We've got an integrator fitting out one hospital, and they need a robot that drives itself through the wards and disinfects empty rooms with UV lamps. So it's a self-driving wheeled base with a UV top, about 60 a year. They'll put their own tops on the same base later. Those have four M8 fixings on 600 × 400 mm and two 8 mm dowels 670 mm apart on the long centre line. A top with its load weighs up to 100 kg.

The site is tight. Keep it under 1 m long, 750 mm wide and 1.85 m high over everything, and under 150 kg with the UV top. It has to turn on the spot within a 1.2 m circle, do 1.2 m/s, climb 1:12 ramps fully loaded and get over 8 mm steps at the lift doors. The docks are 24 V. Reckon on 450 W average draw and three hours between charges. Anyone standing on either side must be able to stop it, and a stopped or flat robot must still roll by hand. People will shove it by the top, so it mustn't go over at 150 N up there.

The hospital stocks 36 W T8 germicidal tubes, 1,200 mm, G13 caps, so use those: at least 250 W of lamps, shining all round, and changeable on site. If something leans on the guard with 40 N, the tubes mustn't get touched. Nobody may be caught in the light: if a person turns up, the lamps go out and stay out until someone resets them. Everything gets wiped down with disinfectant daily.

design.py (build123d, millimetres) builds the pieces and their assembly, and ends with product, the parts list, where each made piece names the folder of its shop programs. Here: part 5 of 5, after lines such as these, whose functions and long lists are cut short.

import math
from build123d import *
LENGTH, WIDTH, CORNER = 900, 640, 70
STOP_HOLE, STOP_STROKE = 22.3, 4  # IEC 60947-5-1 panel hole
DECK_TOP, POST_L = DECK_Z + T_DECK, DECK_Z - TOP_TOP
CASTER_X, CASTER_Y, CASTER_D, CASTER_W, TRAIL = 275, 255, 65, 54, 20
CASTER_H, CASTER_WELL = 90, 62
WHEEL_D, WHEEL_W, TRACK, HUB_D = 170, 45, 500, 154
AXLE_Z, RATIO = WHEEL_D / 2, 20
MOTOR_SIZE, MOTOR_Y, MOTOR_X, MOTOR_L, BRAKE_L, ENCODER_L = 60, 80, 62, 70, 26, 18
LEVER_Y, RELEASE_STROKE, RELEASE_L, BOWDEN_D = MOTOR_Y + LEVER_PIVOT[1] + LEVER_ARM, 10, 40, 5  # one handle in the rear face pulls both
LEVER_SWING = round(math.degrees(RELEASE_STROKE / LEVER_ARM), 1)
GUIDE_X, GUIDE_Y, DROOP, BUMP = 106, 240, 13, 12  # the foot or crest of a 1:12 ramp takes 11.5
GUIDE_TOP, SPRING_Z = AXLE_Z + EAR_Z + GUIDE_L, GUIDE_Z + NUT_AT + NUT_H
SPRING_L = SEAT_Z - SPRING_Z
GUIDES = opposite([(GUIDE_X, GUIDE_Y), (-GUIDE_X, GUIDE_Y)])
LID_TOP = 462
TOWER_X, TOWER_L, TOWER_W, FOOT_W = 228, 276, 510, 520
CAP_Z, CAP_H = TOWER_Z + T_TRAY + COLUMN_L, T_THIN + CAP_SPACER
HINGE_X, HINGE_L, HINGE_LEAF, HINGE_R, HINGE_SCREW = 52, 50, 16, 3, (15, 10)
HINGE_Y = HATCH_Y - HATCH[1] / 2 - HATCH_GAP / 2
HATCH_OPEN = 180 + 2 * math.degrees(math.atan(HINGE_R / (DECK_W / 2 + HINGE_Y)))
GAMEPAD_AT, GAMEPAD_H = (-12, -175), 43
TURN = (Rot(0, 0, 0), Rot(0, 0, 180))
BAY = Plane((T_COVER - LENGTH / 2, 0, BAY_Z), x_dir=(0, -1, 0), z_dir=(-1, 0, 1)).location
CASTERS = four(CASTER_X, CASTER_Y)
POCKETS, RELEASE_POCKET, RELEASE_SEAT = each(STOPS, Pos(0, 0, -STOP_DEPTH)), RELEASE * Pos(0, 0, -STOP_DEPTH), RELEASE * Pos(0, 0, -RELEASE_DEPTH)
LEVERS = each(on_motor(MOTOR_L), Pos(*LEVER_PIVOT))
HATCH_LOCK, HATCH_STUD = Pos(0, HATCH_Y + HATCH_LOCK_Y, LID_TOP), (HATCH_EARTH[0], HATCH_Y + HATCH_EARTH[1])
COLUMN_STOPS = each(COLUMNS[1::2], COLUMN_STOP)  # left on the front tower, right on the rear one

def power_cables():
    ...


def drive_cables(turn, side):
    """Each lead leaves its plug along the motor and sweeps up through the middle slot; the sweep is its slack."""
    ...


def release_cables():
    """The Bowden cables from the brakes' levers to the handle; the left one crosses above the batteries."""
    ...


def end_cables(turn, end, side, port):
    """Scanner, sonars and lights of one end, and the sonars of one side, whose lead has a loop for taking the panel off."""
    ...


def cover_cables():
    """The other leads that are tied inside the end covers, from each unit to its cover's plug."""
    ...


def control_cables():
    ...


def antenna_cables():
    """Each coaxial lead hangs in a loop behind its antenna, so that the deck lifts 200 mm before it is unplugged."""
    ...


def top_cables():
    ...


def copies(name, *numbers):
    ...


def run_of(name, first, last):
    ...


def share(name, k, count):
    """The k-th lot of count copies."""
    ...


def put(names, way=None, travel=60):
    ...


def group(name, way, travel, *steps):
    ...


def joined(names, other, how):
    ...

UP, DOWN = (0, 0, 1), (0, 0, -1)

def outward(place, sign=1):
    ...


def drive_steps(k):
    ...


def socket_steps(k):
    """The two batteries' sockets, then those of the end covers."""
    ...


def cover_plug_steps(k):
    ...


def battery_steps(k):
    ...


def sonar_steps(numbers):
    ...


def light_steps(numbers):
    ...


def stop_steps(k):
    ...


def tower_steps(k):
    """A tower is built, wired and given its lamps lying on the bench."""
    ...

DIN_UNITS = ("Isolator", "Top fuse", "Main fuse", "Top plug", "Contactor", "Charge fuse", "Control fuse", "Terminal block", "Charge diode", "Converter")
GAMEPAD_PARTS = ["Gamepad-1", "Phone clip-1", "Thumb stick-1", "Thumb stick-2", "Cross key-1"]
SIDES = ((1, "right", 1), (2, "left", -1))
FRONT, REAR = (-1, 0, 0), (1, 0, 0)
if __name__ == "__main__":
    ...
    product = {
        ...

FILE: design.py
        "bodies": {
            "frame": ["Base plate-1"],
            **{f"{side} carrier": [f"{name}-{k}" for name in ("Wheel carrier", "Outer spacer", "Seal cap", "Shaft seal", "Gearbox", "Motor", "Brake", "Encoder")]
               + copies("Bearing outer ring", k, k + 2) + share("Guide sleeve", k, 2) + [copy for name in ("Guide bush", "Preload nut") for n in (k, k + 2) for copy in share(name, n, 2)]
               + share("Gearbox screw", k, 4) + share("Gearbox nut", k, 4) for k, side, _ in SIDES},
            **{f"{side} release": [f"Brake lever-{k}"] for k, side, _ in SIDES}, "release handle": ["Release handle-1"],
            **{f"{side} wheel": [f"{name}-{k}" for name in ("Axle", "Inner spacer", "Seal sleeve", "Wheel key", "Wheel hub", "Tyre", "Wheel washer", "Wheel screw", "Gearbox shaft")]
               + copies("Bearing inner ring", k, k + 2) for k, side, _ in SIDES},
            **{f"{side} rotor": [f"Motor rotor-{k}"] for k, side, _ in SIDES},
            **{f"{side} stop button": [f"Stop button-{k}"] for k, side, _ in SIDES},
            **{f"column stop {k}": [f"Stop head-{k}"] for k in (1, 2)},
            **{f"caster fork {k}": [f"Caster fork-{k}"] for k in range(1, 5)},
            **{f"caster wheel {k}": share("Caster wheel", k, 2) for k in range(1, 5)},
            "hatch": ["Hatch-1", *run_of("Moving leaf", 1, 2), *run_of("Hinge screw", 5, 8), *run_of("Hinge nut", 5, 8), "Lock barrel-1", "Barrel nut-1", "Earth stud-4", "Earth nut-4"],
            "hatch lock": ["Lock plug-1", "Lock cam-1", "Cam screw-1"],
            "gamepad": GAMEPAD_PARTS,
        },
        "joins": [
            # Screws and studs without a lock nut go in with medium thread-locker, which has no join of its own here
            # The corners of housing and caps are drawn as folded; they are then seam-welded and dressed round
            # The frame is MIG-welded in a jig; covers and towers are TIG-welded and ground
            *joined(run_of("Upright", 1, 8) + run_of("Caster bridge", 1, 4) + run_of("Guide strip", 1, 4), "Base plate-1", "weld"),
            *joined(copies("Upright", 1, 4) + run_of("Cross rail", 1, 2), "Side rail-1", "weld"), *joined(copies("Upright", 2, 3) + run_of("Cross rail", 1, 2), "Side rail-2", "weld"),
            *[j for k in (1, 2) for j in joined(share("Link rail", k, 2) + share("Upright", k + 2, 2), f"End rail-{k}", "weld") + joined(share("Link rail", k, 2), f"Cross rail-{k}", "weld")],
            *[[f"Weld bush-{n}", rail, "weld"] for rail, numbers in {"Side rail-1": (1, 4), "Side rail-2": (2, 3), "Cross rail-1": (5, 6, 7), "Cross rail-2": (8, 9, 10),
                                                                     "End rail-1": (11, 12), "End rail-2": (13, 14)}.items() for n in numbers],
            ["Release bracket-1", "End rail-1", "weld"], ["Release bracket-1", "Upright-5", "weld"],
            *joined(["Front top-1", "Control bay-1", *copies("Cover bracket", 2, 4)], "Front skirt-1", "weld"), ["Control bay-1", "Front top-1", "weld"],
            *joined(["Rear top-1", "Release pocket-1", *copies("Cover bracket", 1, 3), *run_of("Stop pocket", 1, 2)], "Rear skirt-1", "weld"), ["Band ring-1", "Band-1", "weld"],
            *[j for k in (1, 2) for plate in ("Foot plate", "Cap pan") for j in joined([f"Column-{k}", f"Stop column-{k}"], f"{plate}-{k}", "weld")],
            *[j for k in (1, 2) for j in joined(share("Stop bush", k, 2), f"Stop column-{k}", "weld")],
            *[j for k in (1, 2) for j in (
                *joined(share("Guide sleeve", k, 2), f"Wheel carrier-{k}", "press"),
                *joined(copies("Bearing inner ring", k, k + 2), f"Axle-{k}", "press"), [f"Shaft seal-{k}", f"Seal cap-{k}", "press"],
                *joined(share("Cap stud", k, 4), f"Cap lid-{k}", "press"), *joined([*share("Strap stud", k, 4), f"Tongue nut-{k}"], f"Battery tray-{k}", "press"),
                *joined([f"Earth stud-{k}", *share("Ballast stud", k, 4)], f"Socket channel-{k}", "press"))],
            *joined(run_of("Guide block", 1, 4), "Base plate-1", "press"), *joined(run_of("Guide block", 5, 8) + run_of("Bracket nut", 1, 8), "Top plate-1", "press"),
            *joined(run_of("Ledge nut", 1, 6), "Hatch ledge-1", "press"), *[[f"Lamp seal-{k}", f"Lamp collar-{k}", "press"] for k in range(1, 17)],
            *joined(run_of("Hinge nut", 1, 4) + ["Earth stud-3"], "Lid-1", "press"), *joined(run_of("Hinge nut", 5, 8) + ["Earth stud-4"], "Hatch-1", "press"),
            *[[f"{name}-{k}", f"Guide rod-{k}", "press"] for name in ("Droop stop", "Bump stop") for k in range(1, 5)],
            *[[f"Guide bush-{k + n}", f"Guide sleeve-{k}", "press"] for k in range(1, 5) for n in (0, 4)],
            *joined(run_of("Tray nut", 1, 15) + run_of("Board standoff", 1, 6), "Electronics tray-1", "press"), *joined(run_of("Ring nut", 1, 9), "Band ring-1", "press"),
            *joined(run_of("Stud", 1, 9) + run_of("Board standoff", 7, 10), "Housing-1", "press"), *joined(run_of("Dowel", 1, 2) + run_of("Deck nut", 1, 12), "Deck-1", "press"),
            *joined([f"{name}-1" for name in DIN_UNITS], "DIN rail-1", "clamp"), ["Safety relay-1", "Safety rail-1", "clamp"],
            *joined(["Conduit gland-1", "Conduit elbow-1"], "Conduit-1", "press"),  # claws in the fittings catch its ribs
            *[[f"Lamp-{k}", f"{name}-{k}", "press"] for k in range(1, 9) for name in ("Lamp socket", "Socket plunger")],  # spring contacts grip the pins, and let go by hand
            # Acrylic adhesive; light strips, pads and foam tapes have their own
            *[[f"Light strip-{k}", f"Light holder-{k}", "glue"] for k in range(1, 5)], ["Band strip-1", "Band ring-1", "glue"],
            ["Camera rim-1", "Front skirt-1", "glue"], ["Lid seal-1", "Lid-1", "glue"], ["Hatch seal-1", "Hatch ledge-1", "glue"], ["Cover seal-1", "Fuse cover-1", "glue"],
            *[j for k in (1, 2) for j in ([f"Battery pad-{4 * k - 3}", f"Battery strap-{2 * k - 1}", "glue"], [f"Battery pad-{4 * k - 2}", f"Battery strap-{2 * k}", "glue"],
                                          *joined(copies("Battery pad", 4 * k - 1, 4 * k), f"Battery tray-{k}", "glue"))],
            *joined(run_of("Sonar holder", 1, 5) + run_of("Light diffuser", 1, 2) + run_of("Light holder", 1, 2), "Rear skirt-1", "glue"),
            *joined(run_of("Sonar holder", 6, 10) + run_of("Light diffuser", 3, 4) + run_of("Light holder", 3, 4), "Front skirt-1", "glue"),
            *joined(run_of("Sonar holder", 11, 12), "Side panel-1", "glue"), *joined(run_of("Sonar holder", 13, 14), "Side panel-2", "glue"),
        ],

        "joints": [
            *[j for k, side, s in SIDES for j in (
                {"name": f"{side} suspension", "type": "slide", "on": "frame", "moves": f"{side} carrier", "at": [0, s * GUIDE_Y, AXLE_Z], "axis": [0, 0, 1], "range": [-DROOP, BUMP]},
                {"name": f"{side} release", "type": "hinge", "on": f"{side} carrier", "moves": f"{side} release", "at": list(LEVERS[k - 1].position), "axis": [0, 0, -1], "range": [0, LEVER_SWING]},
                {"name": f"{side} wheel", "type": "hinge", "on": f"{side} carrier", "moves": f"{side} wheel", "at": [0, s * TRACK / 2, AXLE_Z], "axis": [0, 1, 0]},
                {"name": f"{side} rotor", "type": "hinge", "on": f"{side} carrier", "moves": f"{side} rotor", "at": [s * (MOTOR_X + MOTOR_L / 2), s * MOTOR_Y, AXLE_Z], "axis": [1, 0, 0]},
                {"name": f"{side} stop button", "type": "slide", "on": "frame", "moves": f"{side} stop button", "at": list(POCKETS[k - 1].position), "axis": [0, -s, 0], "range": [0, STOP_STROKE],
                 "holds_by": [f"Stop button-{k}", f"Stop switch-{k}"]})],
            *[j for k, (x, y) in enumerate(CASTERS, 1) for j in (
                {"name": f"caster swivel {k}", "type": "hinge", "on": "frame", "moves": f"caster fork {k}", "at": [x, y, CASTER_H - 10], "axis": [0, 0, 1]},
                {"name": f"caster wheel {k}", "type": "hinge", "on": f"caster fork {k}", "moves": f"caster wheel {k}", "at": [x - TRAIL, y, CASTER_D / 2], "axis": [0, 1, 0]})],
            *[{"name": f"column stop {k}", "type": "slide", "on": "frame", "moves": f"column stop {k}", "at": list(COLUMN_STOPS[k - 1].position), "axis": [0, 3 - 2 * k, 0],
               "range": [0, STOP_STROKE], "holds_by": [f"Stop head-{k}", f"Stop box-{k}"]} for k in (1, 2)],
            # Pulled, it lifts both brakes without power, and a quarter turn locks it out; the turn is left off
            {"name": "release handle", "type": "slide", "on": "frame", "moves": "release handle", "at": list(RELEASE_SEAT.position), "axis": [1, 0, 0], "range": [0, RELEASE_STROKE],
             "holds_by": ["Release handle-1", "Release barrel-1"]},
            {"name": "hatch", "type": "hinge", "on": "frame", "moves": "hatch", "at": [0, HINGE_Y, LID_TOP + HINGE_R], "axis": [1, 0, 0], "range": [0, round(HATCH_OPEN, 1)], "holds_by": "hand",
             "after": {"hatch lock": 90}},
            {"name": "hatch lock", "type": "hinge", "on": "hatch", "moves": "hatch lock", "at": list(HATCH_LOCK.position), "axis": [0, 0, 1], "range": [0, 90], "holds_by": ["Lock plug-1", "Lock barrel-1"]},
            {"name": "gamepad", "type": "slide", "on": "frame", "moves": "gamepad", "at": [*GAMEPAD_AT, LID_TOP], "axis": [0, 0, 1], "range": [0, 520], "loose": True},
        ],
        "stops": [
            *[j for k, side, _ in SIDES for j in (
                {"joint": f"{side} suspension", "at": -DROOP, "between": [f"Guide bush-{2 * k + 3}", f"Droop stop-{2 * k - 1}"]},
                {"joint": f"{side} suspension", "at": BUMP, "between": [f"Guide bush-{2 * k - 1}", f"Bump stop-{2 * k - 1}"]},
                {"joint": f"{side} stop button", "at": 0, "between": [f"Stop button-{k}", f"Stop switch-{k}"]},
                {"joint": f"{side} stop button", "at": STOP_STROKE, "between": [f"Stop button-{k}", f"Stop switch-{k}"]})],
            *[{"joint": f"column stop {k}", "at": end, "between": [f"Stop head-{k}", f"Stop box-{k}"]} for k in (1, 2) for end in (0, STOP_STROKE)],
            *[{"joint": "release handle", "at": end, "between": ["Release handle-1", "Release barrel-1"]} for end in (0, RELEASE_STROKE)],
            {"joint": "hatch", "at": 0, "between": ["Hatch-1", "Hatch seal-1"]}, {"joint": "hatch", "at": round(HATCH_OPEN, 1), "between": ["Hatch-1", "Housing-1"]},
        ],
        "couples": [couple for k, side, _ in SIDES for couple in (
            {"follows": f"{side} rotor", "drive": f"{side} wheel", "ratio": RATIO, "between": [f"Motor rotor-{k}", f"Gearbox shaft-{k}"], "unit": True},
            {"follows": f"{side} release", "drive": "release handle", "ratio": LEVER_SWING / RELEASE_STROKE, "cable": True})],
        "springs": [{"copy": f"Spring-{k}", "from": ["frame", [x, y, SPRING_Z + SPRING_L]], "to": ["right carrier" if y > 0 else "left carrier", [x, y, SPRING_Z]]} for k, (x, y) in enumerate(GUIDES, 1)],
        # 0.64 N m rated and 1.9 peak at the motor, 20:1, 90% efficient; 150 rpm gives 1.3 m/s
        "drives": [{"joint": f"{side} wheel", "by": [f"Motor-{k}", f"Motor rotor-{k}"], "rated": 11.5, "peak": 34, "speed": 900, "brake": True} for k, side, _ in SIDES],
        "rolls": {"along": [1, 0, 0], "wheels": [*[[f"{side} wheel", f"Tyre-{k}"] for k, side, _ in SIDES], *[[f"caster wheel {k}", *share("Caster wheel", k, 2)] for k in range(1, 5)]]},
        "tools": [{"on": "Deck-1", "at": [0, 0, DECK_TOP], "payload_kg": 100}],
        "carries": [{"on": ["Deck-1"], "newtons": 1000}],
        # Rails
        #   25.6 V battery: two 30 Ah packs on blind-mate sockets, each with its own fuse; 10 mm2 leads, isolator with 40 A for each pack, terminal block, 50 A main fuse.
        #     The rear contacts and the cable socket charge them at 15 A through ideal diodes and a 20 A fuse: also when flat or with the key off, and the contacts are never live.
        #   25.6 V switched: two-pole contactor; 6 mm2 to each servo driver (10 A rated, 30 A peak), and a 25 A fuse, the top's plug and 4 mm2 through the conduit to the inverter (14 A).
        #   25.6 V control: 5 A fuse, key switch, control board; from it the converter, the safety relay with both scanners, brakes (0.3 A each) and corner lights (0.2 A an end).
        #   12 V 5 A: converter, for computer and router.   5 V 1 A: control board, for its controller, the display and four sonar chains.
        #   110 V 3 A: inverter with ground-fault outlets; one earthed plug for each tower's two lamp drivers. The upper lamp leads climb inside the columns.
        #     Housing, lid, hatch and each tower have an earth stud, bare of paint, and a green lead to the inverter's earth.
        # Each motor (orange) and encoder (green) goes to its servo driver, each brake (grey) to a switch on the control board; CAN (violet) links board and drivers.
        # Safety (yellow): the safety relay switches the drivers' torque and the brakes' supply together, so the spring brakes shut at every torque-off, whatever the control board does.
        #   The stop buttons also drop the contactor, until the key is turned to reset. The release handle's contact keeps the torque off while the brakes are lifted by hand.
        #   The buttons on the columns act alike: their two loops reach the relay over the lamp board's tracks, the conduit and the top's plug, and a later top closes them with its own.
        #   The relay reads both wheels' speed and sense from the drivers and picks the scanners' fields by them: 1100 mm ahead at 1.3 m/s, and never under 250 mm beyond the body.
        #   A broken field ramps the drivers down, and within 0.8 s takes torque and brake supply off; drivers and lamps keep their supply. A contact tells the control board.
        #   That field stays selected at rest until it has been clear for 2 s. Till then the robot may only back straight away, at 0.3 m/s, into a clear field; any other motion trips the relay.
        #   No input mutes or shrinks a field: the dock's contacts stand on an arm 300 mm long, below the scan plane.
        # Lamps: a loop through both cap switches and all four motion sensors holds two latch relays on the lamp board. Only the arm key sets them, and it starts 60 to 100 s to leave the room.
        #   After that any break (a person, an open plug, a dead sensor, a stop button) drops them, and the lamps stay out until the key is turned again; a stuck contact or key blocks that.
        #   While they hold, a relay of the control board lights the lamps by both the lamp contactor and the inverter's remote input; it opens when the radio link is lost.
        #   The inverter's output-on contact answers. Base and top exchange only relay and button contacts, so no signal core bridges the contactor.
        # Scanners reach the router (blue), and the router its two antennas outside the band; the depth camera reaches the computer.
        # All leads of an end cover end in its blind-mate plug, and the Bowden cables stay on the frame, so the cover slides right off, clear of the battery's way out.
        "cables": [*power_cables(), *drive_cables(TURN[0], "right"), *drive_cables(TURN[1], "left"), *end_cables(TURN[0], "rear", "right", (-1, 1)),
                   *end_cables(TURN[1], "front", "left", (-1, -1)), *cover_cables(), *control_cables(), *antenna_cables(), *release_cables(), *top_cables()],
        "order": [
            put("Base plate-1"), put(run_of("Caster bridge", 1, 4) + run_of("Guide strip", 1, 4), UP), put(run_of("Upright", 1, 8), UP), put(run_of("Side rail", 1, 2), UP),
            put(run_of("End rail", 1, 2), UP), put(run_of("Cross rail", 1, 2), UP), put(run_of("Link rail", 1, 4) + run_of("Weld bush", 1, 14), UP), put("Release bracket-1", REAR),
            *[put([f"Caster stem-{k}", f"Caster fork-{k}", *share("Caster wheel", k, 2)], DOWN, 120) for k in range(1, 5)],
            put(run_of("Caster washer", 1, 4), UP, 100), put(run_of("Caster nut", 1, 4), UP, 100),
            put(run_of("Guide block", 1, 4), UP, 160), *drive_steps(1), *drive_steps(2), put(run_of("Rod screw", 1, 4), DOWN),
            put(run_of("Tray keeper", 1, 4), UP, 160), put(run_of("Keeper screw", 1, 4), UP, 160), *[s for k in range(1, 5) for s in socket_steps(k)],
            put(["Release barrel-1", "Release handle-1"], REAR, 70), put("Panel nut-1", FRONT, 50),
            put(run_of("Cover angle", 1, 2), UP), put(run_of("Angle screw", 1, 4), UP),
            *group("top plate", UP, 80, put("Top plate-1"), put(run_of("Guide block", 5, 8) + run_of("Bracket nut", 1, 8), DOWN, 20), put(run_of("Deck post", 1, 4), UP), put(run_of("Post screw", 1, 4), DOWN),
                   put(["Middle grommet-1", *run_of("End grommet", 1, 2), *run_of("Round grommet", 1, 2)], DOWN, 20)),
            put(run_of("Top plate screw", 1, 4) + run_of("Rod screw", 5, 8) + run_of("Panel peg", 1, 4) + run_of("Tray spacer", 1, 6), UP, 140),
            *[s for k in (1, 2) for s in group(f"scanner {k}", UP, 100, put(f"Scanner bracket-{k}"), put(f"Scanner-{k}", DOWN), put(share("Scanner screw", k, 4), UP))],
            put(run_of("Bracket screw", 1, 8), UP, 130),
            *group("electronics", UP, 120, put("Electronics tray-1"), put(run_of("Tray nut", 1, 13) + run_of("Board standoff", 1, 6) + ["Tray grommet-1"], DOWN, 20),
                   put(run_of("Tray nut", 14, 15), (0, 1, 0), 20), put("Safety rail-1", (0, -1, 0), 20), put(run_of("Unit screw", 14, 15), (0, -1, 0), 20),
                   put(run_of("Servo driver", 1, 2) + ["Computer-1", "Router-1", "DIN rail-1", "Control board-1"], UP), put(run_of("Unit screw", 1, 13) + run_of("Board screw", 1, 6), UP),
                   put([f"{name}-1" for name in DIN_UNITS[:5]], REAR, 280), put([f"{name}-1" for name in DIN_UNITS[5:]], FRONT, 220), put("Safety relay-1", UP, 80)),
            put(run_of("Tray screw", 1, 6), UP, 110),
            *[s for k, side, way in SIDES for s in group(f"{side} panel", (0, way, 0), 60, put(f"Side panel-{k}"), *sonar_steps((2 * k + 9, 2 * k + 10)))], put(run_of("Foot screw", 1, 4), DOWN, 20),
            *group("deck", UP, 130, put("Band-1"), put("Band ring-1", UP), put(run_of("Ring nut", 1, 9), DOWN, 120), put("Conduit gland-1", UP),
                   put("Band strip-1", UP, 20), put("Strip screw-1", UP, 20), put(run_of("Antenna", 1, 2), REAR, 30), put(run_of("Antenna nut", 1, 2), FRONT, 30),
                   *group("deck plate", UP, 60, put("Deck-1"), put(run_of("Deck nut", 1, 12), DOWN, 20), put(run_of("Dowel", 1, 2), UP, 20)), put(run_of("Band screw", 1, 8), UP),
                   put("Conduit nut-1", DOWN, 120), put("Conduit-1", UP)),
            *group("housing", UP, 130, put("Housing-1"), put(run_of("Stud", 1, 9) + run_of("Board standoff", 7, 10), DOWN, 20), put("Conduit elbow-1", REAR, 40), put("Conduit nut-2", FRONT, 40),
                   put("Fan-1", UP, 130), put("Fan guard-1", FRONT, 20), put(run_of("Fan screw", 1, 4), REAR, 50), put(run_of("Fan nut", 1, 4), FRONT, 20),
                   put("Arm switch-1", REAR, 40), put("Arm switch nut-1", FRONT, 40),
                   put(["Inverter-1", "Lamp contactor-1", "Lamp board-1"], UP, 160), *group("fuse cover", UP, 160, put("Fuse cover-1"), put("Cover seal-1", DOWN, 20)),
                   put(run_of("Stud nut", 1, 7) + run_of("Thumb nut", 1, 2) + run_of("Board screw", 7, 10), UP, 160)),
            put(run_of("Pillar", 1, 8) + run_of("Column shoe", 1, 4), UP, 170), put(run_of("Shoe screw", 1, 4), UP, 170),
            *group("lid", UP, 30, put("Lid-1"), put("Lid seal-1", UP, 20), put(run_of("Hinge nut", 1, 4), DOWN, 20), put("Earth stud-3", UP, 20), put("Earth nut-3", DOWN, 20),
                   *group("ledge", DOWN, 20, put("Hatch ledge-1"), put(run_of("Ledge nut", 1, 6), DOWN, 20), put("Hatch seal-1", UP, 20)), put(run_of("Ledge screw", 1, 6), UP, 20),
                   *group("hatch", UP, 30, put("Hatch-1"), put(run_of("Hinge nut", 5, 8), DOWN, 20), put("Earth stud-4", UP, 20), put(["Lock barrel-1", "Lock plug-1"], UP, 30),
                          put(["Earth nut-4", "Barrel nut-1"], DOWN, 30)),
                   put("Lock cam-1", DOWN, 20), put("Cam screw-1", DOWN, 20), *[put([f"Fixed leaf-{k}", f"Moving leaf-{k}"], UP, 20) for k in (1, 2)], put(run_of("Hinge screw", 1, 8), UP, 20)),
            put(run_of("Foot gasket", 1, 2), UP, 20), *tower_steps(1), *tower_steps(2), put(run_of("Tower screw", 1, 8), UP, 40),
            *[s for k in (1, 2) for s in group(f"cap lid {k}", UP, 60, put(f"Cap lid-{k}"), put(share("Cap stud", k, 4), UP), put(share("Cap spacer", k, 4), DOWN))],
            *[{"put": copies("Cap screw", *numbers), "path": [[0, 0, -20], [0, y, 0]]} for numbers, y in (((1, 3, 6, 8), 200), ((2, 4, 5, 7), -200))],
            # What is undone in service goes in last: the deck screws through the towers' feet, then the batteries and the end covers
            put(run_of("Deck screw", 1, 4), UP, 200), put(run_of("Access plug", 1, 4), UP, 20),
            *battery_steps(1), *battery_steps(2), put(run_of("Lock screw", 1, 4), UP, 100),
            *group("rear cover", REAR, 320, put("Rear skirt-1"), *[put(f"Stop pocket-{k}", (0, -s, 0), 40) for k, _, s in SIDES], put(["Release pocket-1", *copies("Cover bracket", 1, 3)], FRONT, 40),
                   put("Rear top-1", UP), *cover_plug_steps(1),
                   put("Charge block-1", (0, -1, 0), 130), put(run_of("Block screw", 1, 2), FRONT), put(run_of("Charge contact", 1, 2), REAR),
                   *[put(run_of(name, 1, 2), FRONT, 30) for name in ("Contact washer", "Contact nut", "Ring lug", "Lug nut")],
                   put("Charge socket-1", REAR), put("Panel nut-2", FRONT, 50),
                   *stop_steps(1), *stop_steps(2), *light_steps((1, 2)), *sonar_steps(range(1, 6))),
            *group("front cover", FRONT, 320, put("Front skirt-1"), put(["Control bay-1", *copies("Cover bracket", 2, 4)], REAR, 80), put("Front top-1", UP), *cover_plug_steps(2),
                   put("Depth camera-1", (0, 1, 0), 90), put(run_of("Camera screw", 1, 2), REAR), put("Camera rim-1", FRONT, 20), put("Fascia-1", outward(BAY), 70), put("Display-1", outward(BAY, -1), 10),
                   put("Display bezel-1", outward(BAY), 70), put(run_of("Display screw", 1, 6), outward(BAY), 70), put("Key switch-1", outward(BAY), 80), put("Key switch nut-1", outward(BAY, -1), 35),
                   *light_steps((3, 4)), *sonar_steps(range(6, 11))),
            put(run_of("End screw", 1, 2), REAR, 20), put(run_of("End screw", 3, 4), FRONT, 20),
            put(GAMEPAD_PARTS, UP, 150),
        ],
        "show": [
            {"move": {"roll": 600}, "seconds": 2},
            {"light": True, "seconds": 1},
            {"move": {"right suspension": 8, "left suspension": 8}, "seconds": 0.4},
            {"move": {"right suspension": 0, "left suspension": 0}, "seconds": 0.4},
            {"move": {f"caster swivel {k}": 180 for k in range(1, 5)}, "seconds": 0.8},
            {"move": {"roll": 0}, "seconds": 2},
        ],
        "spec": {
            "size": [LENGTH, WIDTH, 1650],
            "grams": 120000,
            "volts": 24, "watts": 450, "run_hours": 3,
            "loads": [{"on": "Cap pan-1", "newtons": 150, "way": [1, 0, 0], "at": [-TOWER_X - TOWER_L / 2, 0, CAP_Z + 5]}],  # pushed along by hand
        },
    }
